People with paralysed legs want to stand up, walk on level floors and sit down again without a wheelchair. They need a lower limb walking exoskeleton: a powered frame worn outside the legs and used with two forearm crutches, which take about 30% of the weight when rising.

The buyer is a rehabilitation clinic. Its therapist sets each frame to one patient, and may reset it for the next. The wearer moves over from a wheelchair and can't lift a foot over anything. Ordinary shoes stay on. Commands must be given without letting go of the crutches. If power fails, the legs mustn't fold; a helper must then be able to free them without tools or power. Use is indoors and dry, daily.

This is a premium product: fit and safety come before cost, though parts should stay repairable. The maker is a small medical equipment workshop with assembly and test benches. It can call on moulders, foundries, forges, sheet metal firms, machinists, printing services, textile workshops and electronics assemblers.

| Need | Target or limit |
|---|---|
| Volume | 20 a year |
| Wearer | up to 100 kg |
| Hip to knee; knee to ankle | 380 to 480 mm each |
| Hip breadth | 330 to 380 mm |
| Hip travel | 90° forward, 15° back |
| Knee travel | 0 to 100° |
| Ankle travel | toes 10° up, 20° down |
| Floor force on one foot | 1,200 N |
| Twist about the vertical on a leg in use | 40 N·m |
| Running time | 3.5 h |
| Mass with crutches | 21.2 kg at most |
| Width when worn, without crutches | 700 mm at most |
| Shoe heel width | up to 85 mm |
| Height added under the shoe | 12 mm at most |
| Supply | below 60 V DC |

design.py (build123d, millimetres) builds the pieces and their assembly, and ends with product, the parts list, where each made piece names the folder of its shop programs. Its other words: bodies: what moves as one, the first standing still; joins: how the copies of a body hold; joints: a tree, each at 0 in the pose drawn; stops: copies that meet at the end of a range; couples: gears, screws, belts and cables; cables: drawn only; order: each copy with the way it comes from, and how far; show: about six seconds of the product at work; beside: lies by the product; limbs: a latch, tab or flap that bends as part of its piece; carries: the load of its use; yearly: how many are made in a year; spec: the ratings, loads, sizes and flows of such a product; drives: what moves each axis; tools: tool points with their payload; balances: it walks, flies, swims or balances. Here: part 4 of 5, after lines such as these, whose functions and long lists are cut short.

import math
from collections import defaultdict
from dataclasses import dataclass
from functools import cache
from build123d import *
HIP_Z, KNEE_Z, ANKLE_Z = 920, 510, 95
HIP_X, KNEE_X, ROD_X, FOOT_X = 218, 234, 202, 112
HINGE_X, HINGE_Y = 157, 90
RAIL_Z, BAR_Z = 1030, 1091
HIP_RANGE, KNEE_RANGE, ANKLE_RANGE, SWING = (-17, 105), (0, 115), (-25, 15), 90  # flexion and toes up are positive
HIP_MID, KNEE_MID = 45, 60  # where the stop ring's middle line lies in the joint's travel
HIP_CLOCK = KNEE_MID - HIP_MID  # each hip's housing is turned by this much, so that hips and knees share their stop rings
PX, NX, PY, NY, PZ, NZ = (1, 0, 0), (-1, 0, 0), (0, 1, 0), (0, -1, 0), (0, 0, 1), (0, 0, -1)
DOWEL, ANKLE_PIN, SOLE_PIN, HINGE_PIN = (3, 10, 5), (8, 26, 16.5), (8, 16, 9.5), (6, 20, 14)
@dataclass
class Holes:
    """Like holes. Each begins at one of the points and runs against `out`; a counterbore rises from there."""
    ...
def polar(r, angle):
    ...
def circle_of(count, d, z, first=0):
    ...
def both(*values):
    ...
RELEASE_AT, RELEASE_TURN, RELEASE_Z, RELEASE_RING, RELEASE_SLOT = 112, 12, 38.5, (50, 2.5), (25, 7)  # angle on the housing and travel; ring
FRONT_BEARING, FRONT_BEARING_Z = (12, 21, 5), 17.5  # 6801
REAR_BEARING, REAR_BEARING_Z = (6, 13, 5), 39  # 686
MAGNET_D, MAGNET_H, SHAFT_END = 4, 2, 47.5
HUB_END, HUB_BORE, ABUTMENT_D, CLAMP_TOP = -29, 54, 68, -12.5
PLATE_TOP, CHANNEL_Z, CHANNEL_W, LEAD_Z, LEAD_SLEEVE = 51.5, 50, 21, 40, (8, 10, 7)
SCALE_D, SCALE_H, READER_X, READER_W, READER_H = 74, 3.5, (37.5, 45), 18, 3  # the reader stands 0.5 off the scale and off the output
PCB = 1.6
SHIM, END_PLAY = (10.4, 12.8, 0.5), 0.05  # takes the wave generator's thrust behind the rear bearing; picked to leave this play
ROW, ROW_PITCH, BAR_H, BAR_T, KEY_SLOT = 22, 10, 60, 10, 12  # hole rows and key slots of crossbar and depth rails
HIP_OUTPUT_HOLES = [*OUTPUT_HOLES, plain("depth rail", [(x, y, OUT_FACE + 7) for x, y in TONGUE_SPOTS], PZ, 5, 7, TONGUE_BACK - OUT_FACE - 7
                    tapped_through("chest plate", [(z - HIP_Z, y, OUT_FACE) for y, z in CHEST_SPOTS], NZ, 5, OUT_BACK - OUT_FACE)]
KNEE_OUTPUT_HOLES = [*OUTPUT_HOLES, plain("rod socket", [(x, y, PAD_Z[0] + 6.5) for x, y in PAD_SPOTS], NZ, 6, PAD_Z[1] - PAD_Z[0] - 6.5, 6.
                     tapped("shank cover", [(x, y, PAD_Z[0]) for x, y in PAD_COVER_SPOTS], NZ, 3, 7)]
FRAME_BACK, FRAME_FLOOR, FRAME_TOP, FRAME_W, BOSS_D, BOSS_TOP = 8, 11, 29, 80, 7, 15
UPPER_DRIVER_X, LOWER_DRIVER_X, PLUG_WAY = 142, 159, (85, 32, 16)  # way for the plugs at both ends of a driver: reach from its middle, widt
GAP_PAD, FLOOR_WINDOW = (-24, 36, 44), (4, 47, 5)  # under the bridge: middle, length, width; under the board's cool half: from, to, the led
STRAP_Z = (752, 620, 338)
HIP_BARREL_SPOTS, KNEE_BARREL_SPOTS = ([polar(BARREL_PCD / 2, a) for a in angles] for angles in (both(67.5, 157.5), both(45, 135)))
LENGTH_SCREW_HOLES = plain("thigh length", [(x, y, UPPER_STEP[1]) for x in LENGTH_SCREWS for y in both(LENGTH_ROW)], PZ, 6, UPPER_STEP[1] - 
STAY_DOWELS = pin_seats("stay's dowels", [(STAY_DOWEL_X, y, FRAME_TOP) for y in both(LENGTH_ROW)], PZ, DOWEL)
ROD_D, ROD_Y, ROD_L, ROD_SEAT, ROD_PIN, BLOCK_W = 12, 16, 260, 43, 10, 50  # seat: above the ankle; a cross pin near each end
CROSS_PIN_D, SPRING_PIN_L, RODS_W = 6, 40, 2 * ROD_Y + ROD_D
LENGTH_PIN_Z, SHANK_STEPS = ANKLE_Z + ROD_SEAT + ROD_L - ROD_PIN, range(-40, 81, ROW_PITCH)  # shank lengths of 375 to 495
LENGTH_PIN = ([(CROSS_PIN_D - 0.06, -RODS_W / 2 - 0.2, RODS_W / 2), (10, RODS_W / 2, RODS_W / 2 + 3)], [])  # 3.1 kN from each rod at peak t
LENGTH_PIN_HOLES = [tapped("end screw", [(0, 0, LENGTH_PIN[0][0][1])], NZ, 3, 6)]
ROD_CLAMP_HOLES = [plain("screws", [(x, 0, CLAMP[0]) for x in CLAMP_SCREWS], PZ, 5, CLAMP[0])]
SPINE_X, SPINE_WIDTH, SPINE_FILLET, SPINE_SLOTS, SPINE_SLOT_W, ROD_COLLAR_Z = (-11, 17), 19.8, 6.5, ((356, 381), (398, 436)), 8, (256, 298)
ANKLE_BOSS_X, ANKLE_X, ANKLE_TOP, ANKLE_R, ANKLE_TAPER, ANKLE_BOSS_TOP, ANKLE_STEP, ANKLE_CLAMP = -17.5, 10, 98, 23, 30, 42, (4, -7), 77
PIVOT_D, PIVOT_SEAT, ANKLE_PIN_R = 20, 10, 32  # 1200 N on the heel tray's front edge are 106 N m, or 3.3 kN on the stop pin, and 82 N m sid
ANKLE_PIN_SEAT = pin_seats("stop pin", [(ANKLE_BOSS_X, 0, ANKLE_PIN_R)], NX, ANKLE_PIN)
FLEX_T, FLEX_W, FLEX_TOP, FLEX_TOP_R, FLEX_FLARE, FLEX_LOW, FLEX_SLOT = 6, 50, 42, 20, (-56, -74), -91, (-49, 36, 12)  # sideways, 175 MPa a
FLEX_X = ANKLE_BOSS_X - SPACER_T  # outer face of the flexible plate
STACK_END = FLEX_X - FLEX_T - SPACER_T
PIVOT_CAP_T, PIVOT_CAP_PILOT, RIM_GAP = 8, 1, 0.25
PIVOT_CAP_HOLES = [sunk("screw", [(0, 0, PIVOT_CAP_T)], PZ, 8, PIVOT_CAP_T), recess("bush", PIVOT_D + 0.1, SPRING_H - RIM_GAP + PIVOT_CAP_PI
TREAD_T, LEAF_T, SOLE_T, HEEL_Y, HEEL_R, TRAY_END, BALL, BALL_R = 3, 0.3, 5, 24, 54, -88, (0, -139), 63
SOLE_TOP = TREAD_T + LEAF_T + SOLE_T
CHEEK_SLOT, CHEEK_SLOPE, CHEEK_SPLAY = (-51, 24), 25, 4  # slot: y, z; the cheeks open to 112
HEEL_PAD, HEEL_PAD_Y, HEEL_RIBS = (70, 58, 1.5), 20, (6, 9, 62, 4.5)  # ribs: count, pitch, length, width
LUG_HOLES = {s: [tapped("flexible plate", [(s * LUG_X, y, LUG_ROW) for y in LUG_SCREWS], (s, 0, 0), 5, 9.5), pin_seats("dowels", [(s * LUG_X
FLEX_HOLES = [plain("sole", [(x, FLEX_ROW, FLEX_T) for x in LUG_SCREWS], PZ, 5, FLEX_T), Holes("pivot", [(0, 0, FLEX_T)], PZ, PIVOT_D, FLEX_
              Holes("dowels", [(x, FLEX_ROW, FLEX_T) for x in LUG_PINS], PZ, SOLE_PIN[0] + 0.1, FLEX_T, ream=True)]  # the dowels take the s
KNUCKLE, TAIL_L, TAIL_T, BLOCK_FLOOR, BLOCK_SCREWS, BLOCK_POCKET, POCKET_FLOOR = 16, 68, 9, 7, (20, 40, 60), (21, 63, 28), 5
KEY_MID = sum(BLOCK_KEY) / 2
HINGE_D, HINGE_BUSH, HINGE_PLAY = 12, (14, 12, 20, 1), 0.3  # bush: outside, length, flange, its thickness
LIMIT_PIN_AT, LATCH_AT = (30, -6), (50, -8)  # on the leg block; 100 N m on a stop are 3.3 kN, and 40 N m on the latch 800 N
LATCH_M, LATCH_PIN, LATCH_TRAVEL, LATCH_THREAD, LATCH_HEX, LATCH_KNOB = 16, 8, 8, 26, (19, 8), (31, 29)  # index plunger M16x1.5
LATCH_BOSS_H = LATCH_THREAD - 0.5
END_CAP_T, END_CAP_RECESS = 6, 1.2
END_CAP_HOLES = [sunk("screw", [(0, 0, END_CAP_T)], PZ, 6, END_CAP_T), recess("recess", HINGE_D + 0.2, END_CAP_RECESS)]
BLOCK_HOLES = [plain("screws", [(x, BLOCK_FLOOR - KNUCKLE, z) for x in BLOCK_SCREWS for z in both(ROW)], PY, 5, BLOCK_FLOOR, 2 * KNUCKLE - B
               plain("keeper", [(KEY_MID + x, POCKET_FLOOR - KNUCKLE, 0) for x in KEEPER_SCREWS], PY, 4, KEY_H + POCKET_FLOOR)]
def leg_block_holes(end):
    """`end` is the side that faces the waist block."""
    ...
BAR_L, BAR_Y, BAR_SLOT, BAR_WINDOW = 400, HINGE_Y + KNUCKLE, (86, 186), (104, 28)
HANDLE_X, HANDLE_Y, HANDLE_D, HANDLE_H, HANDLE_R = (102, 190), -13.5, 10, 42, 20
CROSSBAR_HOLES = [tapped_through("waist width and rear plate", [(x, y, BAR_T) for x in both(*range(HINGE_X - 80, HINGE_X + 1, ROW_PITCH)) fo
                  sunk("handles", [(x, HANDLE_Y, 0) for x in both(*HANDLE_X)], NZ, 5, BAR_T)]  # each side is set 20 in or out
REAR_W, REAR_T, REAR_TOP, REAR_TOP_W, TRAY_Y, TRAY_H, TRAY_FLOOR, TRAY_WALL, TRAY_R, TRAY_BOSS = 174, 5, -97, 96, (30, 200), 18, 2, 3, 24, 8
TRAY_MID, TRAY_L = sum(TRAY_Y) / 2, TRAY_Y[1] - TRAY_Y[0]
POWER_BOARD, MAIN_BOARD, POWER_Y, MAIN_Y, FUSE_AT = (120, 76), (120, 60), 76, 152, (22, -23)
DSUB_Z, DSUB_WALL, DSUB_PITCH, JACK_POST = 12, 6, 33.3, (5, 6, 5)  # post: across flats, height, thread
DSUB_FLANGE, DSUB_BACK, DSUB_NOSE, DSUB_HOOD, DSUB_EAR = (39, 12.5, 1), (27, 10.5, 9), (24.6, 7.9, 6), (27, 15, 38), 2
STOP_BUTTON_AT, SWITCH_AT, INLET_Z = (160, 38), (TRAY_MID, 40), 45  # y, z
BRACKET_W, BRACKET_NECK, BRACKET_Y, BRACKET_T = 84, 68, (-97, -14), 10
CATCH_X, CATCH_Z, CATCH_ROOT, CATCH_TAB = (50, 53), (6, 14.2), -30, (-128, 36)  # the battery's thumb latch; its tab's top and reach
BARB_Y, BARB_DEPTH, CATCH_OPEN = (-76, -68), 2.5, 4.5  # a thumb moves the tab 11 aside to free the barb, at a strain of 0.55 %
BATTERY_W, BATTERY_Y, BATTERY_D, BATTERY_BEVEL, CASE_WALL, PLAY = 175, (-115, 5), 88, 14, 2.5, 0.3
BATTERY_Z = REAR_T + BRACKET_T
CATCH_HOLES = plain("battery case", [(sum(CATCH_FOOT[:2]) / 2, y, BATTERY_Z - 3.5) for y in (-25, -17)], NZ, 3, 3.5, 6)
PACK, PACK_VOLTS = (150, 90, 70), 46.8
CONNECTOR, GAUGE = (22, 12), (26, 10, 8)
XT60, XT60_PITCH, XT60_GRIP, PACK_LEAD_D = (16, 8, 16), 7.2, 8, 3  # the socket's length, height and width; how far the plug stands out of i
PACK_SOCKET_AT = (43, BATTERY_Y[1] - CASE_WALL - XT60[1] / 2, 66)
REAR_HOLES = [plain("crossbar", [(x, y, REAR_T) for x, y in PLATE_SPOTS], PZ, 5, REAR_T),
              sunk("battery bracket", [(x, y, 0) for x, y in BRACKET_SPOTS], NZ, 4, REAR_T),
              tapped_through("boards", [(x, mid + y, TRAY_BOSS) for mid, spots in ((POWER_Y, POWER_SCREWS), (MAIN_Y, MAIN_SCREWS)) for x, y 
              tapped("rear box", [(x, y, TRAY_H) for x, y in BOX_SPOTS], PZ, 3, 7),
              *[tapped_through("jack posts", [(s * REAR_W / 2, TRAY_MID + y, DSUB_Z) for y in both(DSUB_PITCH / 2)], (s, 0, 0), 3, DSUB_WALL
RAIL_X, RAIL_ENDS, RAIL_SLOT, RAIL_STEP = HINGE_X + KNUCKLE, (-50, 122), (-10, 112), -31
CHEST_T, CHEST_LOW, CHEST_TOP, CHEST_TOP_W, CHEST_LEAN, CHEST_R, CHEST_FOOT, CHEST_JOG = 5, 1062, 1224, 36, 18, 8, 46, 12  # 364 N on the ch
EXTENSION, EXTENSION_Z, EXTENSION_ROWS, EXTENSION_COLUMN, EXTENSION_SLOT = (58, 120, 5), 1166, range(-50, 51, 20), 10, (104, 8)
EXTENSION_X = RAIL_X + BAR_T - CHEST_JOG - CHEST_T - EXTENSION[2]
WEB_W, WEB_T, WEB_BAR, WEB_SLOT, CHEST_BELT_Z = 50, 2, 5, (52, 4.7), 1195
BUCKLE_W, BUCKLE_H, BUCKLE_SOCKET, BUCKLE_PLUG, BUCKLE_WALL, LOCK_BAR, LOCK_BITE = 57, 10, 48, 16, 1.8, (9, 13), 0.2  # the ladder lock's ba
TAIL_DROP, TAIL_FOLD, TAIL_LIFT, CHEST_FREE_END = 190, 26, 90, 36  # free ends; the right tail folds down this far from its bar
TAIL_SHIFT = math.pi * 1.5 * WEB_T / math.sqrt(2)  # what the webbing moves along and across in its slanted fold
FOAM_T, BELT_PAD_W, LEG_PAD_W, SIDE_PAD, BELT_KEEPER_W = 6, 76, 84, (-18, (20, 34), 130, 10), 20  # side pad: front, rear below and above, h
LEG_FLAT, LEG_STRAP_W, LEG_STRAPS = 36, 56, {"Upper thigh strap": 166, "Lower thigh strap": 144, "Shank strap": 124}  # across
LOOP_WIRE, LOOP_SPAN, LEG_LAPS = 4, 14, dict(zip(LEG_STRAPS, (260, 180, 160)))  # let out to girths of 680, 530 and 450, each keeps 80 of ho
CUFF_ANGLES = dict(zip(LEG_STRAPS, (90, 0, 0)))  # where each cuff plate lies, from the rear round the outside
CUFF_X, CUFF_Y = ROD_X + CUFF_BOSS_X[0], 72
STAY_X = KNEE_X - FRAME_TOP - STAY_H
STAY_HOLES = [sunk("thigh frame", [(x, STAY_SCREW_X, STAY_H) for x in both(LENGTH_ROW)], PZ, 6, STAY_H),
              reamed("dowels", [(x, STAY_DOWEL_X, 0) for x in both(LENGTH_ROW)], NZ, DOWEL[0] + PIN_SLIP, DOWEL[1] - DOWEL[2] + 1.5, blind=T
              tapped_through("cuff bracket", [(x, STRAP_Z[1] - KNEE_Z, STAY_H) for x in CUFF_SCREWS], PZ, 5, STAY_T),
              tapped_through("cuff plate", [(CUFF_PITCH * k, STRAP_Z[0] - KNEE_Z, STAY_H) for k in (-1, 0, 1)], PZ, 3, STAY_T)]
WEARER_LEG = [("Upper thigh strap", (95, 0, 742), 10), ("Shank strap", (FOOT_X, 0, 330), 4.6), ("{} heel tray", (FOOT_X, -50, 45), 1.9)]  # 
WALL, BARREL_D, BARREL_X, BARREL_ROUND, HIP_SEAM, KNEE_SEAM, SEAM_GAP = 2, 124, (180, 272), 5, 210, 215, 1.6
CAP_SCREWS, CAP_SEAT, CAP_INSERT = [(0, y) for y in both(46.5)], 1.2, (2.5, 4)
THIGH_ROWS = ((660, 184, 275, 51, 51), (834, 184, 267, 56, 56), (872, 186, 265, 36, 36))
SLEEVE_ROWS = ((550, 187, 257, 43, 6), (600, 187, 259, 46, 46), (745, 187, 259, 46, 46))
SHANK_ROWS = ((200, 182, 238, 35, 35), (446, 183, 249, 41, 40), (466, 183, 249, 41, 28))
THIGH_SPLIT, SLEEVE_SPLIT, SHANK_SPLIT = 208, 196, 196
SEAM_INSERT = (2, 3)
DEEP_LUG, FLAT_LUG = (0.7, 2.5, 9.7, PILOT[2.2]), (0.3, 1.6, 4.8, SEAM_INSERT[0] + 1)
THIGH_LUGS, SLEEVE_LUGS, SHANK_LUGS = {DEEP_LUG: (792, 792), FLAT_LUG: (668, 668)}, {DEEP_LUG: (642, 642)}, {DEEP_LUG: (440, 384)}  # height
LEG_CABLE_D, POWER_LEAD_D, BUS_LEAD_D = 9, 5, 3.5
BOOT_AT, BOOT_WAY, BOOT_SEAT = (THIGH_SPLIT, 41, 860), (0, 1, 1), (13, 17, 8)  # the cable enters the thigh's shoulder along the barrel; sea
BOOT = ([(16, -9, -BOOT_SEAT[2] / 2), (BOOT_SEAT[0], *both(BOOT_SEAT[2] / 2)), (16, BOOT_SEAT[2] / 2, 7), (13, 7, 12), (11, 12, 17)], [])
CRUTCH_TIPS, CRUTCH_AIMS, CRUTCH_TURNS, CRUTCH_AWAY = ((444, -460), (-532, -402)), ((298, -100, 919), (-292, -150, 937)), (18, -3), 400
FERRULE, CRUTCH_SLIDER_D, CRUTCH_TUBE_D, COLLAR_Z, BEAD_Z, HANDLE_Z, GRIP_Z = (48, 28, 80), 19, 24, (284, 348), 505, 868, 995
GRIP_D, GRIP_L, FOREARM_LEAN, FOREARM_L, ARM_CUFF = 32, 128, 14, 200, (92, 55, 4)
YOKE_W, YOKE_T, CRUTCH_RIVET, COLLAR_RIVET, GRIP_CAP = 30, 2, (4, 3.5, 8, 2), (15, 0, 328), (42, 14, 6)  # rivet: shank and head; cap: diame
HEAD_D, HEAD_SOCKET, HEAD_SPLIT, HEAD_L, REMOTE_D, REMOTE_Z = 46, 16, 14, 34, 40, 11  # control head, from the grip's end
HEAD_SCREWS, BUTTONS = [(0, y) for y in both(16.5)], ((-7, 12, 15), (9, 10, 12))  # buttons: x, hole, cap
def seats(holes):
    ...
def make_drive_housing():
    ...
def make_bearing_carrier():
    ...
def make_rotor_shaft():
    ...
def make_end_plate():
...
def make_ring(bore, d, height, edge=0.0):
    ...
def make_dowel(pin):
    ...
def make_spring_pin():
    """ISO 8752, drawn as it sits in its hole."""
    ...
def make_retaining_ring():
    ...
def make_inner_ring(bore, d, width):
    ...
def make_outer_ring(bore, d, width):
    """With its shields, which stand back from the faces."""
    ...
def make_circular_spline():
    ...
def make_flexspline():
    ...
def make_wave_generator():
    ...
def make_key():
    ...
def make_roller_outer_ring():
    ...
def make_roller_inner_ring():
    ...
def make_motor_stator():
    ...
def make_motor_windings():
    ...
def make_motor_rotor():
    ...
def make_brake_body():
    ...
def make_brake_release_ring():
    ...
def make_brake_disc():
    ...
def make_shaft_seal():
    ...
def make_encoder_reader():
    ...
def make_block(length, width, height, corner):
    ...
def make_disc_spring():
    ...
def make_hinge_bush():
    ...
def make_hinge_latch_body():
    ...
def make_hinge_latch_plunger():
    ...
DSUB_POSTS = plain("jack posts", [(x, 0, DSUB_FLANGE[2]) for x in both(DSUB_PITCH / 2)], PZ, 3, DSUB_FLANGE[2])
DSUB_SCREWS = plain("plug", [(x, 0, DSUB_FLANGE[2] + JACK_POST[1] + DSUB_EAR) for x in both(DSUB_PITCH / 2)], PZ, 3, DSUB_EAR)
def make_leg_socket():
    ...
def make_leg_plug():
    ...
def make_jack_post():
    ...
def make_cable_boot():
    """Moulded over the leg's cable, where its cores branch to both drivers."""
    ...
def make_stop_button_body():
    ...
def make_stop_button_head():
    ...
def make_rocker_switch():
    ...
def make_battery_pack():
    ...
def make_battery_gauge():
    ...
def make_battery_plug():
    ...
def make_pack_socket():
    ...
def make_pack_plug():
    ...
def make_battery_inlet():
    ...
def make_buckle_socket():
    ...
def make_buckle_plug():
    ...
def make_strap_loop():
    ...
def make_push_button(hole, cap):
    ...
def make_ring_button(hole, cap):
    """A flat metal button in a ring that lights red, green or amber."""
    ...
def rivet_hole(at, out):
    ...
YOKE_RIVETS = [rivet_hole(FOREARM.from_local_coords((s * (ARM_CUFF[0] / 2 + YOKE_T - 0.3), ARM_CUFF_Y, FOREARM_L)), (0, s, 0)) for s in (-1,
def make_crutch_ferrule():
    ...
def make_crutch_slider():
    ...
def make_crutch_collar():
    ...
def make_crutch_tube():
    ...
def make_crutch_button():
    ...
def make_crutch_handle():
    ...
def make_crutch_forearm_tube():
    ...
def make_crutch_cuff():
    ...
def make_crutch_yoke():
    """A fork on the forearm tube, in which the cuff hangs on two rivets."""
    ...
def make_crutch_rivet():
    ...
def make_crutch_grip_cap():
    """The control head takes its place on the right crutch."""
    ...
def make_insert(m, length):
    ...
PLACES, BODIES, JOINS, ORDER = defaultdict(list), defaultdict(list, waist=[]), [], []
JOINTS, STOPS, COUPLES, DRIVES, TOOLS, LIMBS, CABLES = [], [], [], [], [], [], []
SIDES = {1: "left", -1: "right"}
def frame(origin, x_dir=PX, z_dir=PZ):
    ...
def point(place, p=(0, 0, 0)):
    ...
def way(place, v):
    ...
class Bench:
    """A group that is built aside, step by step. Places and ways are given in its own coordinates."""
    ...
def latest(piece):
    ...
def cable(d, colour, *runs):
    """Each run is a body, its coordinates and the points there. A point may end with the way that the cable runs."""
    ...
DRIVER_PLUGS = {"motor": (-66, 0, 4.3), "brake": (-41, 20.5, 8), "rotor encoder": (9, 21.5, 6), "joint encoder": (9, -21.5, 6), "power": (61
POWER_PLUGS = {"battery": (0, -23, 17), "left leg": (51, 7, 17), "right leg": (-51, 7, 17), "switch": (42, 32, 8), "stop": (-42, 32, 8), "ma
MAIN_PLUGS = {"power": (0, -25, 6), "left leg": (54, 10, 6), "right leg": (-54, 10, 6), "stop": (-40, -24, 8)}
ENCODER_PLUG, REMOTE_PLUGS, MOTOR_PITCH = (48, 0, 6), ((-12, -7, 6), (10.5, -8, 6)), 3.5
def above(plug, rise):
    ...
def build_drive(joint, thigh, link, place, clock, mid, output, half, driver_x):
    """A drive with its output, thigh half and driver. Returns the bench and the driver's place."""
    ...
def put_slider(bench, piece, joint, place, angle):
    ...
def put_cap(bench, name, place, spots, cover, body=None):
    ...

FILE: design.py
def build_foot(s):
    foot = Bench(SIDES[s] + " sole", SIDES[s] + " foot", Pos(s * FOOT_X, 0, 0))
    lying = lambda z, t: Pos(0, 0, z) if s > 0 else frame((0, 0, z + t), NX, NZ)
    sole = foot.put(SIDES[s].title() + " heel tray", Pos(0, 0, SOLE_TOP))
    foot.press_in(SOLE_PIN, LUG_HOLES[s][1], sole, Pos(0, 0, SOLE_TOP))
    foot.put("Heel pad", Pos(0, HEEL_PAD_Y, SOLE_TOP), PZ, join=(sole, "glue"))
    leaf = foot.put("Sole leaf", lying(TREAD_T, LEAF_T), NZ, join=(sole, "glue"))
    foot.put("Toe pad", lying(SOLE_TOP - SOLE_T, SOLE_T), PZ, join=(leaf, "glue"))
    foot.put("Tread", lying(0, TREAD_T), NZ, join=(leaf, "glue"))
    slot = Pos(0, CHEEK_SLOT[0], SOLE_TOP + CHEEK_SLOT[1]) * Rot(90 + CHEEK_SLOPE, 0, 0) * Pos(0, WEB_SLOT[1] / 2 + 1, 0) * Rot(0, 90 - 90 * s, 0)
    anchor = foot.put("Foot strap anchor", slot, in_place="threaded")
    loop = foot.put("Strap loop", slot * INSTEP_LOOP, join=(anchor, "linked"), along=anchor)
    strap = foot.put("Foot strap", slot, join=(loop, "linked"), in_place="threaded")
    foot.put("Foot strap tape", slot, join=(strap, "sew"), in_place="threaded")
    return foot


def build_lower_leg(s):
    side, foot = SIDES[s], build_foot(s)
    ankle = Bench(side + " lower leg", side + " shank", Rot(0, 0, 90 - 90 * s) * Pos(ROD_X, 0, ANKLE_Z))
    inward = lambda x: frame((x, 0, 0), PZ, NX)
    plate = ankle.put("Ankle plate")
    pin = ankle.press_in(ANKLE_PIN, ANKLE_PIN_SEAT, plate)
    ankle.put("Ankle bush", inward(ANKLE_BOSS_X + PIVOT_SEAT), NX, join=(plate, "glue"))  # retaining compound
    ankle.put("Ankle spacer", inward(ANKLE_BOSS_X), NX)
    flexible = ankle.put("Flexible plate", frame((FLEX_X - FLEX_T * (s > 0), 0, 0), (0, s, 0), (s, 0, 0)), NX, body=foot.body)
    spacer = ankle.put("Ankle spacer", inward(FLEX_X - FLEX_T), NX)
    ankle.put("Disc spring", inward(STACK_END), NX)
    ankle.put("Pivot cap", inward(STACK_END - RIM_GAP), NX)
    ankle.screw("Countersunk screw M8x40 with thread lock", PIVOT_CAP_HOLES[0], inward(STACK_END - RIM_GAP))
    ankle.take(foot, NX)
    ankle.screw("Button screw M5x12 with thread lock", FLEX_HOLES[0], frame((FLEX_X - FLEX_T, 0, 0), PY, PX), foot.body)
    ankle.step([ankle.copy("Shank rod", Pos(0, y, ROD_SEAT)) for y in both(ROD_Y)], PZ, 80)
    ankle.put("Spring pin", frame((0, -SPRING_PIN_L / 2, ROD_SEAT + ROD_PIN), PZ, PY), PY, join=(plate, "press"))

    def clamp(bench, z):
        place = frame((-ROD_D / 2, 0, z), PY, NX)
        bench.put("Rod clamp", place, NX)
        bench.screw("Button screw M5x20", ROD_CLAMP_HOLES[0], place)

    clamp(ankle, ANKLE_CLAMP)
    in_place = Pos(-ROD_X, 0, -ANKLE_Z)
    sleeve = ankle.put("Ankle sleeve", in_place, PZ, 380)
    ankle.screw("Countersunk screw M3x16", ANKLE_SLEEVE_HOLES, in_place)
    put_cap(ankle, "Ankle cap", frame((ANKLE_FACE - ROD_X, 0, 0), PY, PX), [(0, 0)], sleeve)
    socket = Bench(side + " rod socket", ankle.body, ankle.place * Pos(0, 0, -ANKLE_Z))
    socket.put("Rod socket")
    clamp(socket, sum(ROD_COLLAR_Z) / 2)
    ankle.take(socket, PZ, 160)
    across = frame((0, 0, LENGTH_PIN_Z - ANKLE_Z), PX, NY)
    ankle.put("Length pin", across, NY)
    ankle.put("End washer", across * Pos(0, 0, LENGTH_PIN[0][0][1] - 1), PY)
    ankle.screw("Cap screw M3x6 with thread lock", LENGTH_PIN_HOLES[0], across * Pos(0, 0, -1))
    JOINTS.append({"name": side + " ankle", "type": "hinge", "on": ankle.body, "moves": foot.body, "at": point(ankle.place, (FLEX_X, 0, 0)), "axis": NX, "range": ANKLE_RANGE, "after": {side + " knee": 60}, "holds_by": [spacer, flexible]})
    STOPS.extend({"joint": side + " ankle", "at": end, "between": [flexible, pin]} for end in ANKLE_RANGE)
    return ankle


def put_cuff(bench, s, name, centre):
    """A padded strap round `centre`. Strap and lining both open at the loop in front."""
    place, across = frame(centre, (s, 0, 0), (0, 0, s)), LEG_STRAPS[name]
    cuff = place * Rot(0, 0, 180 - CUFF_ANGLES[name]) * Pos(0, WEB_T - across / 2, 0)
    strap = bench.put(name, place, in_place="threaded")
    plate = bench.put("Cuff plate", cuff, PZ, 65)
    bench.screw("Countersunk screw M3x12", CUFF_HOLES[0], cuff)
    bench.put("Cuff pad", cuff, PZ, 80, join=(plate, "glue"))
    bench.put(name + " pad", cuff, join=(strap, "glue"), in_place="threaded")
    bench.put("Strap loop", place * Pos(0, -(across + LOOP_WIRE) / 2, 0), join=(strap, "linked"), along=strap)
    bench.put(name + " flap", place, join=(strap, "glue"), in_place="threaded")
    bench.put(name + " tape", place, join=(strap, "sew"), in_place="threaded")


def put_cuffs(bench, s):
    side, inward = SIDES[s], (-s, 0, 0)
    stay = frame((s * (KNEE_X - FRAME_TOP), 0, KNEE_Z), (0, -s, 0), inward)
    bench.put("Thigh stay", stay, inward, 40)
    bench.screw("Countersunk screw M6x40 with thread lock", STAY_HOLES[0], stay)
    for name, link, x, z in (("Shank strap", "shank", CUFF_X, STRAP_Z[2]), ("Lower thigh strap", "thigh", STAY_X, STRAP_Z[1])):
        bench.body, bracket, r = f"{side} {link}", frame((s * x, 0, z), (s, 0, 0), (0, 0, s)), LEG_STRAPS[name] / 2
        bench.put("Cuff bracket", bracket, inward, 20)
        bench.screw("Countersunk screw M5x16 with thread lock", CUFF_ARM_HOLES[0], bracket)
        put_cuff(bench, s, name, (s * (x - CUFF_INSET - r), CUFF_Y - r, z))
    put_cuff(bench, s, "Upper thigh strap", (s * (STAY_X - LEG_STRAPS["Upper thigh strap"] / 2), 0, STRAP_Z[0]))


def lay_leg_cable(s, boot, hip_driver, knee_driver):
    """From the plug at the back in a free loop behind the hip to the boot, and on to both drivers. The loop is 380 long; the hip on its stop, with the waist at its widest and deepest, takes 310.
    The knee's leads lie in loops that give the longest thigh its 80 more."""
    thigh, power, bus = SIDES[s] + " thigh", DRIVER_PLUGS["power"], DRIVER_PLUGS["bus"]
    lane = lambda *points, body=thigh: (body, Location(), [(s * x, *rest) for x, *rest in points])
    inner_end, outer_end = BOOT[0][0][1], BOOT[0][-1][2]
    cable(LEG_CABLE_D, "black", ("waist", REAR * LEG_SOCKETS[s], [(0, 0, DSUB_HOOD[2], PZ)]), lane((162, 155, 986), (160, 208, 970), (160, 219, 912), body="waist"),
          lane((178, 190, 866), (202, 139, 868), (208, 94, 888)), (thigh, boot, [(0, 0, outer_end, NZ)]))
    cable(POWER_LEAD_D, "black", (thigh, boot, [(0, 0, inner_end, NZ)]), lane((203, 20, 837), (199, 10, 808), (199, 10, 782, NZ), (199, -10, 762), (199, -30, 782, PZ), (199, -30, 794, PZ), (207, -15, 811)),
          (thigh, knee_driver, [(power[0] + 64, *power[1:], NX), power]))
    cable(BUS_LEAD_D, "grey", (thigh, boot, [(-5, 0, inner_end, NZ)]), lane((197, 24, 842), (192.5, 12, 815)),
          (thigh, knee_driver, [(90, 5, 26.5), (0, 5, 26.5, NX), (-13, -8, 26.5), (0, bus[1], 26.5, PX), (bus[0] - 14, bus[1], 26.5, PX), (*above(bus, 6), NZ), bus]))
    cable(POWER_LEAD_D, "black", (thigh, boot, [(BOOT[0][0][0] / 2, 0, inner_end + 2.5, PX)]), lane((228, 42, 846), (238, 47, 828), (250, 42, 815), (252, 28, 797), (251, 29, 760), (251, 31, 702, NZ), (244, 15.5, 685)),
          (thigh, hip_driver, [(power[0] + 15, *power[1:], NX), power]))
    cable(BUS_LEAD_D, "grey", (thigh, boot, [(6, -s * 5, inner_end + 2.5, PX)]), lane((243, 37.5, 857), (252.5, 32.5, 853), (254, 18, 836)),
          (thigh, hip_driver, [(0, bus[1] + 4, 21), (bus[0] - 14, bus[1], 20, PX), (*bus, NZ)]))


def build_leg(s):
    side, out, inward = SIDES[s], (s, 0, 0), (-s, 0, 0)
    rail_body, thigh, shank_body = side + " side", side + " thigh", side + " shank"
    hip_place, knee_place = frame((s * HIP_X, 0, HIP_Z), NZ, out), frame((s * KNEE_X, 0, KNEE_Z), PZ, inward)
    JOINTS.append({"name": side + " hip", "type": "hinge", "on": rail_body, "moves": thigh, "at": point(hip_place), "axis": NX, "range": HIP_RANGE,
                   "after": {side + " belt tail": TAIL_LIFT, side + " crutch": CRUTCH_AWAY}})
    hip, hip_driver = build_drive(side + " hip", thigh, rail_body, hip_place, -s * HIP_CLOCK, s * HIP_MID, "Hip output", side.title() + " upper thigh frame", UPPER_DRIVER_X)
    JOINTS.append({"name": side + " knee", "type": "hinge", "on": thigh, "moves": shank_body, "at": point(knee_place), "axis": PX, "range": KNEE_RANGE})
    knee, knee_driver = build_drive(side + " knee", thigh, shank_body, knee_place, 0, -s * KNEE_MID, "Knee output", "Lower thigh frame", LOWER_DRIVER_X)
    knee.press_in(DOWEL, STAY_DOWELS, latest("Lower thigh frame"))

    bench = Bench(side + " leg", thigh)
    bench.take(hip)
    bench.take(knee, inward)
    bench.screw("Cap screw M6x20", LENGTH_SCREW_HOLES, hip_place)
    tongue, arm = hip_place * Rot(0, 0, 180), knee_place * Rot(0, 0, 180)
    bench.take(build_lower_leg(s), inward)
    bench.screw("Cap screw M6x16", KNEE_OUTPUT_HOLES[2], arm, shank_body)

    hip_cover = bench.put(side.title() + " hip outer barrel", hip_place, out, 80)
    bench.screw("Button screw M3x8", motor_cover_holes(HIP_BARREL_SPOTS), hip_place)
    put_slider(bench, "Hip release slider", side + " hip", hip_place, s * (RELEASE_AT - HIP_CLOCK))
    bench.put("Hip inner barrel", tongue, inward, body=rail_body)
    bench.screw("Countersunk screw M3x8", OUTPUT_COVER_HOLES, tongue, rail_body)
    put_slider(bench, "Knee release slider", side + " knee", knee_place, s * RELEASE_AT)
    bench.put(side.title() + " knee inner barrel", knee_place, inward)
    bench.screw("Button screw M3x8", motor_cover_holes(KNEE_BARREL_SPOTS), knee_place)
    knee_cover = bench.put("Knee outer barrel", arm, out, 80, shank_body)
    bench.screw("Countersunk screw M3x8", OUTPUT_COVER_HOLES, arm, shank_body)
    for z, cover, body in ((HIP_Z, hip_cover, thigh), (KNEE_Z, knee_cover, shank_body)):
        put_cap(bench, "Joint cap", frame((s * BARREL_X[1], 0, z), PZ, out), CAP_SCREWS, cover, body)

    handed = lambda h: Holes(h.name, [(s * x, y, z) for x, y, z in h.points], (s * h.out[0], *h.out[1:]), h.d, h.depth, bore_depth=h.bore_depth)
    boot = frame((s * BOOT_AT[0], *BOOT_AT[1:]), out, BOOT_WAY)
    for name, body, fixings, seam in (("{} {} sleeve", thigh, SLEEVE_WELLS, seam_holes(SLEEVE_ROWS, SLEEVE_SPLIT, SLEEVE_LUGS)),
                                      ("{} thigh {} cover", thigh, THIGH_WELLS, seam_holes(THIGH_ROWS, THIGH_SPLIT, THIGH_LUGS)),
                                      ("{} shank {} cover", shank_body, SHANK_WELLS, seam_holes(SHANK_ROWS, SHANK_SPLIT, SHANK_LUGS))):
        for half, word in ((-1, "inner"), (1, "outer")):
            cover = bench.put(name.format(side.title(), word), Location(), (s * half, 0, 0), 80, body)
            for lug, holes in seam:
                if lug == FLAT_LUG and half < 0:
                    bench.put("Seam insert", seats(handed(holes))[0] * Pos(0, 0, lug[0] - lug[1]), holes.out, 20, body, (cover, "press"))  # melted in
            for holes in fixings[half]:
                bench.screw("Button screw M3x8", handed(holes), body=body)
            if fixings[half] is THIGH_WELLS[-1]:  # the leg's cable was plugged into both drivers before the sleeves went on
                bench.put("Cable boot", boot, out, 15)
        for lug, holes in seam:
            bench.screw("Cap screw M2x4" if lug == FLAT_LUG else "Tapping screw 2.2x9.5", handed(holes), body=body)
    lay_leg_cable(s, boot, hip_driver, knee_driver)
    put_cuffs(bench, s)
    for piece, at, kg in WEARER_LEG:
        TOOLS.append({"on": latest(piece.format(side.title())), "at": [s * at[0], *at[1:]], "payload_kg": kg})

    bench.body = rail_body
    bench.put("Depth rail", frame((s * RAIL_X, 0, RAIL_Z), PY, out), inward)
    bench.screw("Cap screw M5x16 with thread lock", HIP_OUTPUT_HOLES[2], tongue)
    place = frame((s * HINGE_X, HINGE_Y, RAIL_Z), NY, (0, 0, -s))
    block = fix_block(bench, side.title() + " leg block", place)
    pin = bench.press_in(HINGE_PIN, leg_block_holes(-s)[-1], block, place)
    STOPS.extend({"joint": side + " donning hinge", "at": end, "between": [side.title() + " waist block-1", pin]} for end in (0, SWING))
    for end in (1, -1):
        bench.put("Hinge bush", frame((s * HINGE_X, HINGE_Y, RAIL_Z + end * BAR_H / 2), PX, (0, 0, end)), (0, 0, end), join=(block, "press"))
    chest = frame((s * (RAIL_X + BAR_T), 0, CHEST_LOW), PZ, (0, -s, 0))
    bench.put("Chest plate", chest, inward)
    bench.screw("Button screw M5x12 with thread lock", CHEST_HOLES[0], chest)
    plate = bench.put("Chest extension", frame((s * EXTENSION_X, 0, EXTENSION_Z), (0, s, 0), out), inward)
    bench.screw("Button screw M5x10", CHEST_HOLES[1], chest)
    bench.put("Side pad", frame((s * (EXTENSION_X - SIDE_PAD[3] / 2), 0, EXTENSION_Z), PY, PX), inward, join=(plate, "glue"))
    return bench


def fix_block(bench, name, place):
    """A hinge block with its screws and keeper."""
    block = bench.put(name, place, way(place, PY))
    bench.screw("Cap screw M5x16 with thread lock", BLOCK_HOLES[0], place)
    keeper = place * frame((KEY_MID, -KNUCKLE - BAR_T, 0), PX, NY)
    bench.put("Keeper", keeper, way(keeper, PZ), 20)
    bench.screw("Button screw M4x20", BLOCK_HOLES[1], place)
    return block

BAR, REAR = frame((0, BAR_Y, BAR_Z), PX, PY), frame((0, BAR_Y + BAR_T, BAR_Z), PX, PY)
POWER_PLACE, MAIN_PLACE = (REAR * Pos(0, y, TRAY_BOSS) for y in (POWER_Y, MAIN_Y))
LEG_SOCKETS = {s: frame((s * REAR_W / 2, TRAY_MID, DSUB_Z), PY, (s, 0, 0)) for s in SIDES}
WAIST_BLOCKS = {s: frame((s * HINGE_X, HINGE_Y, BAR_Z), (-s, 0, 0), (0, 0, s)) for s in SIDES}


def build_back():
    """The rear plate with its boards and box."""
    back = Bench("back", "waist", REAR)
    plate = back.put("Rear plate")
    back.put("Battery bracket", Pos(0, 0, REAR_T), PZ)
    back.screw("Countersunk screw M4x12", REAR_HOLES[1])
    back.step([back.copy(name, Pos(0, y, TRAY_BOSS)) for name, y in (("Power board", POWER_Y), ("Main board", MAIN_Y))], PZ)
    back.screw("Button screw M3x8", REAR_HOLES[2], Pos(0, 0, PCB))
    for place in LEG_SOCKETS.values():
        back.put("Leg socket", place, way(place, PZ), 20)
        back.screw("Jack post", DSUB_POSTS, place)
    box = Bench("rear box", "waist", REAR)
    lid = box.put("Rear box")
    stop, switch = frame((-REAR_W / 2, *STOP_BUTTON_AT), PZ, NX), frame((REAR_W / 2, *SWITCH_AT), PZ, PX)
    box.step([box.copy("Emergency stop button body", stop), box.copy("Emergency stop button head", stop)], NX)
    box.put("Emergency stop button nut", stop * Pos(0, 0, -WALL - 4), path=[way(REAR, (40, 0, 0)), way(REAR, (0, 0, -60))])
    box.put("Power switch", switch, PX, join=(lid, "snap"))
    box.put("Battery inlet", side=NY, join=(lid, "glue"))
    back.take(box, PZ)
    back.screw("Button screw M3x8", BOX_HOLES)
    back.put("Rear pad", side=NZ, join=(plate, "glue"))

    at = lambda place, *points: ("waist", place, points)
    power, main = POWER_PLUGS, MAIN_PLUGS
    cable(5.5, "red", at(REAR, (0, TRAY_Y[0] + WALL + 4, INLET_Z, PY)), at(POWER_PLACE, (*power["battery"], NZ)))
    cable(3, "grey", at(POWER_PLACE, (*power["main"], PZ), (0, 41.5, 16)), at(MAIN_PLACE, (*main["power"], NZ)))
    for s, side in SIDES.items():
        inside, leg = s * (REAR_W / 2 - DSUB_BACK[2]), side + " leg"
        cable(POWER_LEAD_D, "black", at(REAR, (inside, TRAY_MID, DSUB_Z, (-s, 0, 0)), (s * 60, TRAY_MID, 30, PZ), (s * 55.5, 99, 47)), at(POWER_PLACE, (*above(power[leg], 5), NZ), power[leg]))
        cable(BUS_LEAD_D, "grey", at(REAR, (inside, TRAY_MID + 6, DSUB_Z, (-s, 0, 0)), (s * 64, TRAY_MID + 13, 19), (s * 56, 148, 28)), at(MAIN_PLACE, (*main[leg], NZ)))
    for k in (-1, 1):
        lead = lambda plug: [(plug[0] + k, plug[1], plug[2] + 10), (plug[0] + k, *plug[1:])]
        cable(1.6, "red", at(REAR * switch, (0, 3.5 * k, -22), (0, 3.5 * k, -32)), at(POWER_PLACE, *lead(power["switch"])))
        cable(1.6, "yellow", at(REAR * stop, (3 * k, -3.5, -34), (3 * k, -8, -42)), at(POWER_PLACE, *lead(power["stop"])))
        cable(1.6, "yellow", at(REAR * stop, (3 * k, 3.5, -34), (3 * k, 0, -48)), at(MAIN_PLACE, *lead(main["stop"])))
    return back


def build_battery():
    battery, middle = Bench("battery", "battery", REAR), (sum(BATTERY_Y) / 2, BATTERY_Z + BATTERY_D / 2)
    case = battery.put("Battery case")
    latch = battery.put("Battery latch", side=PX)
    battery.screw("Tapping screw 2.9x9.5", CATCH_HOLES)
    battery.put("Battery plug", side=PY, join=(case, "glue"))
    pack, gauge = frame((BATTERY_W / 2 - CASE_WALL - PACK[0] - 0.1, *middle), PY, PX), frame((-BATTERY_W / 2, *middle), PY, NX)
    socket = battery.put("Pack socket", Pos(*PACK_SOCKET_AT), join=(case, "glue"), path=[way(REAR, (0, -20, 0)), way(REAR, (60, 0, 0))])
    battery.put("Battery pack", pack, PX, 170)
    battery.put("Pack plug", Pos(*PACK_SOCKET_AT), PX, 40, join=(socket, "press"))
    battery.put("Battery gauge", gauge, NX, join=(case, "glue"))
    battery.put("Battery lid", side=PX)
    battery.screw("Tapping screw 2.9x9.5", LID_HOLES)
    (x, y, z), mouth = PACK_SOCKET_AT, PACK_SOCKET_AT[0] + XT60[0] + XT60_GRIP
    for k, colour in ((-1, "black"), (1, "red")):
        pole = k * XT60_PITCH / 2
        cable(PACK_LEAD_D, colour, ("battery", REAR, [(0, y, INLET_Z + pole, PX), (x, y, z + pole, PX)]))
        cable(PACK_LEAD_D, colour, ("battery", REAR, [(mouth, y, z + pole, PX), (mouth + 14, y - 2 + 2 * k, z + pole - 13, NZ), (mouth + 2, y - 3, z + pole - 26), (mouth - 10, middle[0] + PACK[1] / 2, z + pole - 26)]))
        cable(1.2, colour, ("battery", REAR * pack, [(3 * k, 0, 0, NZ), (10 * k, 0, -5), (16 * k, 8 * k, -5), (9 * k, 15 * k, -5), (3 * k, 7 * k, -7)]), ("battery", REAR * gauge, [(3 * k, 0, -GAUGE[2], PZ)]))  # long enough to be wired outside the case
    root = CATCH_ROOT - 2
    LIMBS.append({"name": "battery latch", "of": latch, "box": [[0, CATCH_TAB[0] - 1, 0], [BATTERY_W, root, BATTERY_D]], "at": point(REAR, (sum(CATCH_X) / 2, root, sum(CATCH_Z) / 2)),
                  "axis": way(REAR, PZ), "range": [0, CATCH_OPEN]})
    JOINTS.append({"name": "battery", "type": "slide", "on": "waist", "moves": "battery", "at": point(REAR, (0, sum(BRACKET_Y) / 2, BATTERY_Z)), "axis": PZ, "range": [0, BRACKET_Y[1] - BRACKET_Y[0] + 10],
                   "comes_out": True, "after": {"battery latch": CATCH_OPEN}, "holds_by": "hand"})  # past its latch, it is lifted out by hand
    STOPS.append({"joint": "battery", "at": 0, "between": [case, "Battery bracket-1"]})
    return battery


def build_waist():
    waist = Bench("waist frame", "waist")
    bar = waist.put("Crossbar", BAR)
    waist.step([waist.copy("Handle", BAR * Pos(x, HANDLE_Y, BAR_T)) for x in both(sum(HANDLE_X) / 2)], PY)
    waist.screw("Countersunk screw M5x20", CROSSBAR_HOLES[1], BAR)
    for s, side in SIDES.items():
        fix_block(waist, side.title() + " waist block", WAIST_BLOCKS[s])
    waist.take(build_back(), PY)
    waist.screw("Button screw M5x12 with thread lock", REAR_HOLES[0], REAR)
    waist.put("Back cushion", REAR, NY, join=(bar, "glue"))
    return waist


def hang_leg(robot, s, leg):
    """The donning hinge's shaft and latch, and the leg's plug."""
    side, low = SIDES[s], RAIL_Z - BAR_H / 2 - HINGE_BUSH[3] - HINGE_PLAY
    robot.take(leg, path=[[0, 0, -8], [s * 150, -300, 0]])
    robot.put("Hinge shaft", Pos(s * HINGE_X, HINGE_Y, low - END_CAP_RECESS), PZ, 130, join=(side.title() + " waist block-1", "glue"))  # retaining compound
    for z, out in ((low, NZ), (BAR_Z + BAR_H / 2, PZ)):
        place = frame((s * HINGE_X, HINGE_Y, z), PX, out)
        robot.put("End cap", place, out, 20)
        robot.screw("Countersunk screw M6x16 with thread lock", END_CAP_HOLES[0], place)
    latch, place = side + " hinge latch", WAIST_BLOCKS[s] * frame((*LATCH_AT[::-1], s * (LATCH_BOSS_H - BAR_H / 2)), PX, (0, 0, s))
    _, plunger = robot.step([robot.copy("Hinge latch body", place), robot.copy("Hinge latch plunger", place, latch)], PZ, LATCH_THREAD + LATCH_TRAVEL + 2)
    JOINTS[:0] = [{"name": latch, "type": "slide", "on": "waist", "moves": latch, "at": point(place), "axis": PZ, "range": [0, LATCH_TRAVEL]},
                  {"name": side + " donning hinge", "type": "hinge", "on": "waist", "moves": side + " side", "at": [s * HINGE_X, HINGE_Y, RAIL_Z], "axis": [0, 0, s], "range": [0, SWING],
                   "after": {latch: LATCH_TRAVEL}, "holds_by": [plunger, side.title() + " leg block-1"]}]
    robot.put("Leg plug", REAR * LEG_SOCKETS[s], (s, 0, 0), 20)
    robot.screw("Cap screw M3x6", DSUB_SCREWS, REAR * LEG_SOCKETS[s])


def put_belts(bench):
    """Each half's free end is pinched in its buckle's ladder lock; only the chest's left half is sewn to it."""
    for kind, strips, z in (("waist", WAIST_BELTS, RAIL_Z), ("chest", CHEST_BELTS, CHEST_BELT_Z)):
        for s, side in SIDES.items():
            bench.body, place, stations = side + " side", frame((0, 0, z), (s, 0, 0), (0, 0, s)), strips[s].stations()
            buckle = frame(((BUCKLE_PLUG - BUCKLE_SOCKET) / 2, stations[BELT_FOLD][1][0].Y, z), PX, NY)
            belt = bench.put(f"{side.title()} {kind} belt", place, in_place="threaded")
            bench.put("Buckle socket" if s > 0 else "Buckle plug", buckle, join=(belt, "sew" if (kind, side) == ("chest", "left") else "clamp"), along=belt)
            if kind == "waist":
                root, plane = WEB_W / 2 + TAIL_SHIFT + 2 * WEB_T, place * tail_plane(s).location
                low, top = sorted((-s * root, -s * (TAIL_DROP + 1)))
                LIMBS.append({"name": side + " belt tail", "of": belt, "box": [[0, -BAR_L, low], [BAR_L, 0, top]], "at": point(plane, (TAIL_SHIFT + WEB_W / 2, -s * root, 2.5 * WEB_T)),
                              "axis": way(plane, (-s, 0, 0)), "range": [0, TAIL_LIFT]})
            else:
                bench.put("Chest belt pad", place, join=(belt, "glue"), in_place="threaded")
                if side == "right":
                    at, heading = stations[BELT_FLANK][1]
                    bench.put("Belt keeper", place * frame(at, PZ, polar(1, heading + 180)), join=(belt, "sew"), in_place="threaded")


def build_crutch(k):
    tip, aim = Vector(*CRUTCH_TIPS[k], 0), Vector(CRUTCH_AIMS[k])
    up = (aim - tip).normalized()
    forward = Vector(NY) - up * up.dot(Vector(NY))
    rim = (FERRULE[0] / 2 - 4) * math.hypot(up.X, up.Y)
    body = ("left", "right")[k] + " crutch"
    JOINTS.append({"name": body, "type": "slide", "on": "waist", "moves": body, "at": list(tip), "axis": (PX, NX)[k], "range": [0, CRUTCH_AWAY], "loose": True})
    crutch = Bench(body, body, frame(tip + Vector(0, 0, rim), forward, up) * Rot(0, 0, CRUTCH_TURNS[k]))
    end = frame((GRIP_L, 0, GRIP_Z), PZ, PX)
    parts = [crutch.copy("Crutch " + part) for part in ("handle", "tube", "slider", "collar", "ferrule", "forearm tube", "yoke", "cuff", "button")]
    rivets = [crutch.copy("Crutch rivet", *seats(hole)) for hole in (*YOKE_RIVETS, rivet_hole(COLLAR_RIVET, PX))]
    crutch.step(parts + rivets + ([] if k else [crutch.copy("Crutch grip cap", end)]))
    if k:
        crutch.put("Control head", end, PX)
        crutch.screw("Tapping screw 2.9x9.5", GRIP_HOLE, end)
        remote = end * Pos(0, 0, REMOTE_Z)
        crutch.put("Remote board", remote, PX)
        cap = Bench("control cap", body, crutch.place * end)
        lid = cap.put("Control cap")
        for name, (x, _, _), plug, count in zip(("Start button", "Mode button"), BUTTONS, REMOTE_PLUGS, (2, 4)):
            cap.put(name, Pos(x, 0, HEAD_L), PZ, join=(lid, "glue"))
            out = math.copysign(1, x)
            for k, (dx, dy, z) in enumerate(circle_of(count, 5, HEAD_L - 14, 90)):  # long enough to be plugged in with the cap held aside
                pin = (plug[0] + 1.25 * (k - (count - 1) / 2), *plug[1:])
                cable(0.8, "red", (body, cap.place, [(x + dx, dy, z), (x + dx + out, dy + 3.5, z - 3), (out * 13.5, 9, z + k), (out * 17, 0, z + 3 + k)]), (body, crutch.place * remote, [above(pin, 3), pin]))
        crutch.take(cap, PX)
        crutch.screw("Tapping screw 2.2x9.5", HEAD_HOLES, end)
    return crutch


def lay_out():
    robot, legs = Bench("robot", "waist"), {s: build_leg(s) for s in SIDES}
    robot.take(build_waist())
    for s, leg in legs.items():
        hang_leg(robot, s, leg)
    robot.take(build_battery(), PZ, 130)
    put_belts(robot)
    for k in range(2):
        robot.take(build_crutch(k), NY, 200)
    ORDER.extend(robot.steps)


lay_out()


def copies(name, piece):
    return [place * piece for place in PLACES[name]]


if __name__ == "__main__":
    assembly = Compound(children=[
        *copies("Output hub", make_output_hub()),  # Output hub
        *copies("Roller bearing inner ring", make_roller_inner_ring()),  # Roller bearing inner ring
        *copies("Roller bearing outer ring", make_roller_outer_ring()),  # Roller bearing outer ring
        *copies("Flexspline", make_flexspline()),  # Flexspline
        *copies("Cup clamp", make_cup_clamp()),  # Cup clamp
        *copies("Rotor shaft", make_rotor_shaft()),  # Rotor shaft
        *copies("Motor rotor", make_motor_rotor()),  # Motor rotor
        *copies("Rotor encoder magnet", make_ring(0, MAGNET_D, MAGNET_H, 0.2)),  # Rotor encoder magnet
        *copies("End plate", make_end_plate()),  # End plate
        *copies("Bearing shim", make_ring(*SHIM)),  # Bearing shim
        *copies("Rear bearing outer ring", make_outer_ring(*REAR_BEARING)),  # Rear bearing outer ring
        *copies("Rear bearing inner ring", make_inner_ring(*REAR_BEARING)),  # Rear bearing inner ring
        *copies("Retaining ring", make_retaining_ring()),  # Retaining ring
        *copies("Brake body", make_brake_body()),  # Brake body
        *copies("Brake disc", make_brake_disc()),  # Brake disc
        *copies("Brake release ring", make_brake_release_ring()),  # Brake release ring
        *copies("Hip output", make_hip_output()),  # Hip output
        *copies("Joint encoder ring", make_ring(ABUTMENT_D + 0.1, SCALE_D, SCALE_H)),  # Joint encoder ring
        *copies("Drive housing", make_drive_housing()),  # Drive housing
        *copies("Lead sleeve", make_ring(*LEAD_SLEEVE)),  # Lead sleeve
        *copies("Bearing carrier", make_bearing_carrier()),  # Bearing carrier
        *copies("Shaft seal", make_shaft_seal()),  # Shaft seal
        *copies("Front bearing outer ring", make_outer_ring(*FRONT_BEARING)),  # Front bearing outer ring
        *copies("Front bearing inner ring", make_inner_ring(*FRONT_BEARING)),  # Front bearing inner ring
        *copies("Circular spline", make_circular_spline()),  # Circular spline
        *copies("Motor stator", make_motor_stator()),  # Motor stator
        *copies("Motor windings", make_motor_windings()),  # Motor windings
        *copies("Key", make_key()),  # Key
        *copies("Wave generator", make_wave_generator()),  # Wave generator
        *copies("End washer", make_ring(3.2, 12, 1)),  # End washer
        *copies("Stop ring A", make_stop_ring_a()),  # Stop ring A
        *copies("Stop ring B", make_stop_ring_b()),  # Stop ring B
        *copies("Joint encoder reader", make_encoder_reader()),  # Joint encoder reader
        *copies("Left upper thigh frame", make_left_upper_thigh_frame()),  # Left upper thigh frame
        *copies("Right upper thigh frame", make_right_upper_thigh_frame()),  # Right upper thigh frame
        *copies("Rotor encoder board", make_encoder_board()),  # Rotor encoder board
        *copies("Thermal pad", make_block(*GAP_PAD[1:], BOSS_TOP - FRAME_FLOOR, 2)),  # Thermal pad
        *copies("Driver board", make_driver_board()),  # Driver board
        *copies("Knee output", make_knee_output()),  # Knee output
        *copies("Lower thigh frame", make_lower_thigh_frame()),  # Lower thigh frame
        *copies("Left heel tray", make_left_heel_tray()),  # Left heel tray
        *copies("Right heel tray", make_right_heel_tray()),  # Right heel tray
        *copies("Heel pad", make_heel_pad()),  # Heel pad
        *copies("Sole leaf", make_sole_leaf()),  # Sole leaf
        *copies("Toe pad", make_toe_pad()),  # Toe pad
        *copies("Tread", make_tread()),  # Tread
        *copies("Foot strap anchor", make_foot_strap_anchor()),  # Foot strap anchor
        *copies("Foot strap", make_foot_strap()),  # Foot strap
        *copies("Foot strap tape", make_foot_strap_tape()),  # Foot strap tape
        *copies("Ankle plate", make_ankle_plate()),  # Ankle plate
        *copies("Ankle bush", make_ankle_bush()),  # Ankle bush
        *copies("Ankle spacer", make_ankle_spacer()),  # Ankle spacer
        *copies("Flexible plate", make_flexible_plate()),  # Flexible plate
        *copies("Disc spring", make_disc_spring()),  # Disc spring
        *copies("Pivot cap", make_pivot_cap()),  # Pivot cap
        *copies("End cap", make_end_cap()),  # End cap
        *copies("Shank rod", make_shank_rod()),  # Shank rod
        *copies("Rod clamp", make_rod_clamp()),  # Rod clamp
        *copies("Ankle sleeve", make_ankle_sleeve()),  # Ankle sleeve
        *copies("Seam insert", make_insert(*SEAM_INSERT)),  # Seam insert
        *copies("Cap insert", make_insert(*CAP_INSERT)),  # Cap insert
        *copies("Ankle cap", make_ankle_cap()),  # Ankle cap
        *copies("Spring pin", make_spring_pin()),  # Spring pin
        *copies("Length pin", make_length_pin()),  # Length pin
        *copies("Rod socket", make_rod_socket()),  # Rod socket
        *copies("Left hip outer barrel", make_left_hip_outer_barrel()),  # Left hip outer barrel
        *copies("Right hip outer barrel", make_right_hip_outer_barrel()),  # Right hip outer barrel
        *copies("Hip release slider", make_hip_release_slider()),  # Hip release slider
        *copies("Hip inner barrel", make_hip_inner_barrel()),  # Hip inner barrel
        *copies("Knee release slider", make_knee_release_slider()),  # Knee release slider
        *copies("Left knee inner barrel", make_left_knee_inner_barrel()),  # Left knee inner barrel
        *copies("Right knee inner barrel", make_right_knee_inner_barrel()),  # Right knee inner barrel
        *copies("Knee outer barrel", make_knee_outer_barrel()),  # Knee outer barrel
        *copies("Joint cap", make_joint_cap()),  # Joint cap
        *copies("Left inner sleeve", make_left_inner_sleeve()),  # Left inner sleeve
        *copies("Left outer sleeve", make_left_outer_sleeve()),  # Left outer sleeve
        *copies("Left thigh inner cover", make_left_thigh_inner_cover()),  # Left thigh inner cover
        *copies("Left thigh outer cover", make_left_thigh_outer_cover()),  # Left thigh outer cover
        *copies("Left shank inner cover", make_left_shank_inner_cover()),  # Left shank inner cover
        *copies("Left shank outer cover", make_left_shank_outer_cover()),  # Left shank outer cover
        *copies("Cable boot", make_cable_boot()),  # Cable boot
        *copies("Thigh stay", make_thigh_stay()),  # Thigh stay
        *copies("Upper thigh strap", make_upper_thigh_strap()),  # Upper thigh strap
        *copies("Upper thigh strap pad", make_upper_thigh_strap_pad()),  # Upper thigh strap pad
        *copies("Upper thigh strap flap", make_upper_thigh_strap_flap()),  # Upper thigh strap flap
        *copies("Upper thigh strap tape", make_strap_tape("Upper thigh strap")),  # Upper thigh strap tape
        *copies("Strap loop", make_strap_loop()),  # Strap loop
        *copies("Keeper", make_keeper()),  # Keeper
        *copies("Cuff bracket", make_cuff_bracket()),  # Cuff bracket
        *copies("Lower thigh strap", make_lower_thigh_strap()),  # Lower thigh strap
        *copies("Lower thigh strap pad", make_lower_thigh_strap_pad()),  # Lower thigh strap pad
        *copies("Lower thigh strap flap", make_lower_thigh_strap_flap()),  # Lower thigh strap flap
        *copies("Lower thigh strap tape", make_strap_tape("Lower thigh strap")),  # Lower thigh strap tape
        *copies("Cuff plate", make_cuff_plate()),  # Cuff plate
        *copies("Cuff pad", make_cuff_pad()),  # Cuff pad
        *copies("Shank strap", make_shank_strap()),  # Shank strap
        *copies("Shank strap pad", make_shank_strap_pad()),  # Shank strap pad
        *copies("Shank strap flap", make_shank_strap_flap()),  # Shank strap flap
        *copies("Shank strap tape", make_strap_tape("Shank strap")),  # Shank strap tape
        *copies("Depth rail", make_depth_rail()),  # Depth rail
        *copies("Left leg block", make_left_leg_block()),  # Left leg block
        *copies("Hinge bush", make_hinge_bush()),  # Hinge bush
        *copies("Chest plate", make_chest_plate()),  # Chest plate
        *copies("Chest extension", make_chest_extension()),  # Chest extension
        *copies("Side pad", make_side_pad()),  # Side pad
        *copies("Right inner sleeve", make_right_inner_sleeve()),  # Right inner sleeve
        *copies("Right outer sleeve", make_right_outer_sleeve()),  # Right outer sleeve
        *copies("Right thigh inner cover", make_right_thigh_inner_cover()),  # Right thigh inner cover
        *copies("Right thigh outer cover", make_right_thigh_outer_cover()),  # Right thigh outer cover
        *copies("Right shank inner cover", make_right_shank_inner_cover()),  # Right shank inner cover
        *copies("Right shank outer cover", make_right_shank_outer_cover()),  # Right shank outer cover
        *copies("Right leg block", make_right_leg_block()),  # Right leg block
        *copies("Crossbar", make_crossbar()),  # Crossbar
        *copies("Handle", make_handle()),  # Handle
        *copies("Left waist block", make_left_waist_block()),  # Left waist block
        *copies("Right waist block", make_right_waist_block()),  # Right waist block
        *copies("Rear plate", make_rear_plate()),  # Rear plate
        *copies("Battery bracket", make_battery_bracket()),  # Battery bracket
        *copies("Leg socket", make_leg_socket()),  # Leg socket
        *copies("Jack post", make_jack_post()),  # Jack post
        *copies("Leg plug", make_leg_plug()),  # Leg plug
        *copies("Power board", make_power_board()),  # Power board
        *copies("Main board", make_main_board()),  # Main board
        *copies("Rear box", make_rear_box()),  # Rear box
        *copies("Emergency stop button body", make_stop_button_body()),  # Emergency stop button body
        *copies("Emergency stop button head", make_stop_button_head()),  # Emergency stop button head
        *copies("Emergency stop button nut", make_ring(16, 20, 4)),  # Emergency stop button nut
        *copies("Power switch", make_rocker_switch()),  # Power switch
        *copies("Battery inlet", make_battery_inlet()),  # Battery inlet
        *copies("Rear pad", make_rear_pad()),  # Rear pad
        *copies("Back cushion", make_back_cushion()),  # Back cushion
        *copies("Battery case", make_battery_case()),  # Battery case
        *copies("Battery latch", make_battery_latch()),  # Battery latch
        *copies("Battery gauge", make_battery_gauge()),  # Battery gauge
        *copies("Battery plug", make_battery_plug()),  # Battery plug
        *copies("Battery pack", make_battery_pack()),  # Battery pack
        *copies("Pack socket", make_pack_socket()),  # Pack socket
        *copies("Pack plug", make_pack_plug()),  # Pack plug
        *copies("Battery lid", make_battery_lid()),  # Battery lid
        *copies("Hinge shaft", make_hinge_shaft()),  # Hinge shaft
        *copies("Hinge latch body", make_hinge_latch_body()),  # Hinge latch body
        *copies("Hinge latch plunger", make_hinge_latch_plunger()),  # Hinge latch plunger
        *copies("Left waist belt", make_left_waist_belt()),  # Left waist belt
        *copies("Right waist belt", make_right_waist_belt()),  # Right waist belt
        *copies("Buckle socket", make_buckle_socket()),  # Buckle socket
        *copies("Buckle plug", make_buckle_plug()),  # Buckle plug
        *copies("Left chest belt", make_left_chest_belt()),  # Left chest belt
        *copies("Right chest belt", make_right_chest_belt()),  # Right chest belt
        *copies("Chest belt pad", make_chest_belt_pad()),  # Chest belt pad
        *copies("Belt keeper", make_belt_keeper()),  # Belt keeper
        *copies("Crutch handle", make_crutch_handle()),  # Crutch handle
        *copies("Crutch tube", make_crutch_tube()),  # Crutch tube
        *copies("Crutch slider", make_crutch_slider()),  # Crutch slider
        *copies("Crutch collar", make_crutch_collar()),  # Crutch collar
        *copies("Crutch ferrule", make_crutch_ferrule()),  # Crutch ferrule
        *copies("Crutch forearm tube", make_crutch_forearm_tube()),  # Crutch forearm tube
        *copies("Crutch cuff", make_crutch_cuff()),  # Crutch cuff
        *copies("Crutch yoke", make_crutch_yoke()),  # Crutch yoke
        *copies("Crutch rivet", make_crutch_rivet()),  # Crutch rivet
        *copies("Crutch grip cap", make_crutch_grip_cap()),  # Crutch grip cap
        *copies("Crutch button", make_crutch_button()),  # Crutch button
        *copies("Control head", make_control_head()),  # Control head
        *copies("Remote board", make_remote_board()),  # Remote board
        *copies("Control cap", make_control_cap()),  # Control cap
        *copies("Start button", make_push_button(*BUTTONS[0][1:])),  # Start button
        *copies("Mode button", make_ring_button(*BUTTONS[1][1:])),  # Mode button
        *copies("Dowel pin 3x10", make_dowel(DOWEL)),  # Dowel pin 3x10
        *copies("Dowel pin 6x20", make_dowel(HINGE_PIN)),  # Dowel pin 6x20
        *copies("Dowel pin 8x16", make_dowel(SOLE_PIN)),  # Dowel pin 8x16
        *copies("Dowel pin 8x26", make_dowel(ANKLE_PIN)),  # Dowel pin 8x26
        *copies("Button screw M2.5x5", make_button_screw(2.5, 5)),  # Button screw M2.5x5
        *copies("Button screw M2.5x8", make_button_screw(2.5, 8)),  # Button screw M2.5x8
        *copies("Button screw M3x12 with thread lock", make_button_screw(3, 12)),  # Button screw M3x12 with thread lock
        *copies("Button screw M3x8", make_button_screw(3, 8)),  # Button screw M3x8
        *copies("Button screw M4x20", make_button_screw(4, 20)),  # Button screw M4x20
        *copies("Button screw M5x10", make_button_screw(5, 10)),  # Button screw M5x10
        *copies("Button screw M5x12 with thread lock", make_button_screw(5, 12)),  # Button screw M5x12 with thread lock
        *copies("Button screw M5x20", make_button_screw(5, 20)),  # Button screw M5x20
        *copies("Cap screw M2x4", make_cap_screw(2, 4)),  # Cap screw M2x4
        *copies("Cap screw M2x6", make_cap_screw(2, 6)),  # Cap screw M2x6
        *copies("Cap screw M3x6", make_cap_screw(3, 6)),  # Cap screw M3x6
        *copies("Cap screw M3x12 with thread lock", make_cap_screw(3, 12)),  # Cap screw M3x12 with thread lock
        *copies("Cap screw M3x16 with thread lock", make_cap_screw(3, 16)),  # Cap screw M3x16 with thread lock
        *copies("Cap screw M3x6 with thread lock", make_cap_screw(3, 6)),  # Cap screw M3x6 with thread lock
        *copies("Cap screw M4x16 with thread lock", make_cap_screw(4, 16)),  # Cap screw M4x16 with thread lock
        *copies("Cap screw M5x16 with thread lock", make_cap_screw(5, 16)),  # Cap screw M5x16 with thread lock
        *copies("Cap screw M6x16", make_cap_screw(6, 16)),  # Cap screw M6x16
        *copies("Cap screw M6x20", make_cap_screw(6, 20)),  # Cap screw M6x20
        *copies("Countersunk screw M3x12", make_countersunk_screw(3, 12)),  # Countersunk screw M3x12
        *copies("Countersunk screw M3x16", make_countersunk_screw(3, 16)),  # Countersunk screw M3x16
        *copies("Countersunk screw M3x8", make_countersunk_screw(3, 8)),  # Countersunk screw M3x8
        *copies("Countersunk screw M4x12", make_countersunk_screw(4, 12)),  # Countersunk screw M4x12
        *copies("Countersunk screw M5x12 with thread lock", make_countersunk_screw(5, 12)),  # Countersunk screw M5x12 with thread lock
        *copies("Countersunk screw M5x16 with thread lock", make_countersunk_screw(5, 16)),  # Countersunk screw M5x16 with thread lock
        *copies("Countersunk screw M5x20", make_countersunk_screw(5, 20)),  # Countersunk screw M5x20
        *copies("Countersunk screw M6x16 with thread lock", make_countersunk_screw(6, 16)),  # Countersunk screw M6x16 with thread lock
        *copies("Countersunk screw M6x40 with thread lock", make_countersunk_screw(6, 40)),  # Countersunk screw M6x40 with thread lock
        *copies("Countersunk screw M8x40 with thread lock", make_countersunk_screw(8, 40)),  # Countersunk screw M8x40 with thread lock
        *copies("Tapping screw 2.2x9.5", make_tapping_screw(2.2, 9.5)),  # Tapping screw 2.2x9.5
        *copies("Tapping screw 2.9x9.5", make_tapping_screw(2.9, 9.5)),  # Tapping screw 2.9x9.5
    ])


# ======== The product
AL6061, AL7075, AL5052, STAINLESS = "aluminium 6061-T6", "aluminium 7075-T6", "aluminium 5052-H32", "stainless steel 303"
WHITE, GREY, BLUE, WEBBING = "#f1f3f4 paint", "#a9b0b5 paint", "#3f73d0 paint", "black fabric"
STANDARDS = {"Cap": "ISO4762", "Button": "ISO7380", "Countersunk": "ISO10642", "Tapping": "TAPPING"}
REDUCER = "strain wave reducer, high-torque cup component set 20, 100 to 1, 52 N m, 107 N m peak"
MOTOR = "frameless brushless servo motor kit, stator 70, stack 10, 48 V 7 A, 0.75 N m, 3500 rpm"
ROLLER = "crossed roller bearing 60 x 90 x 13, split outer ring, 24.3 kN, sealed"
BRAKE = "slim spring-applied brake 1.3 N m, 24 V 9 W, 56 x 14, with a latching hand release"
ENCODER = "magnetic encoder ring and reader 74, bore 68, absolute 18 bit, 3.3 V"
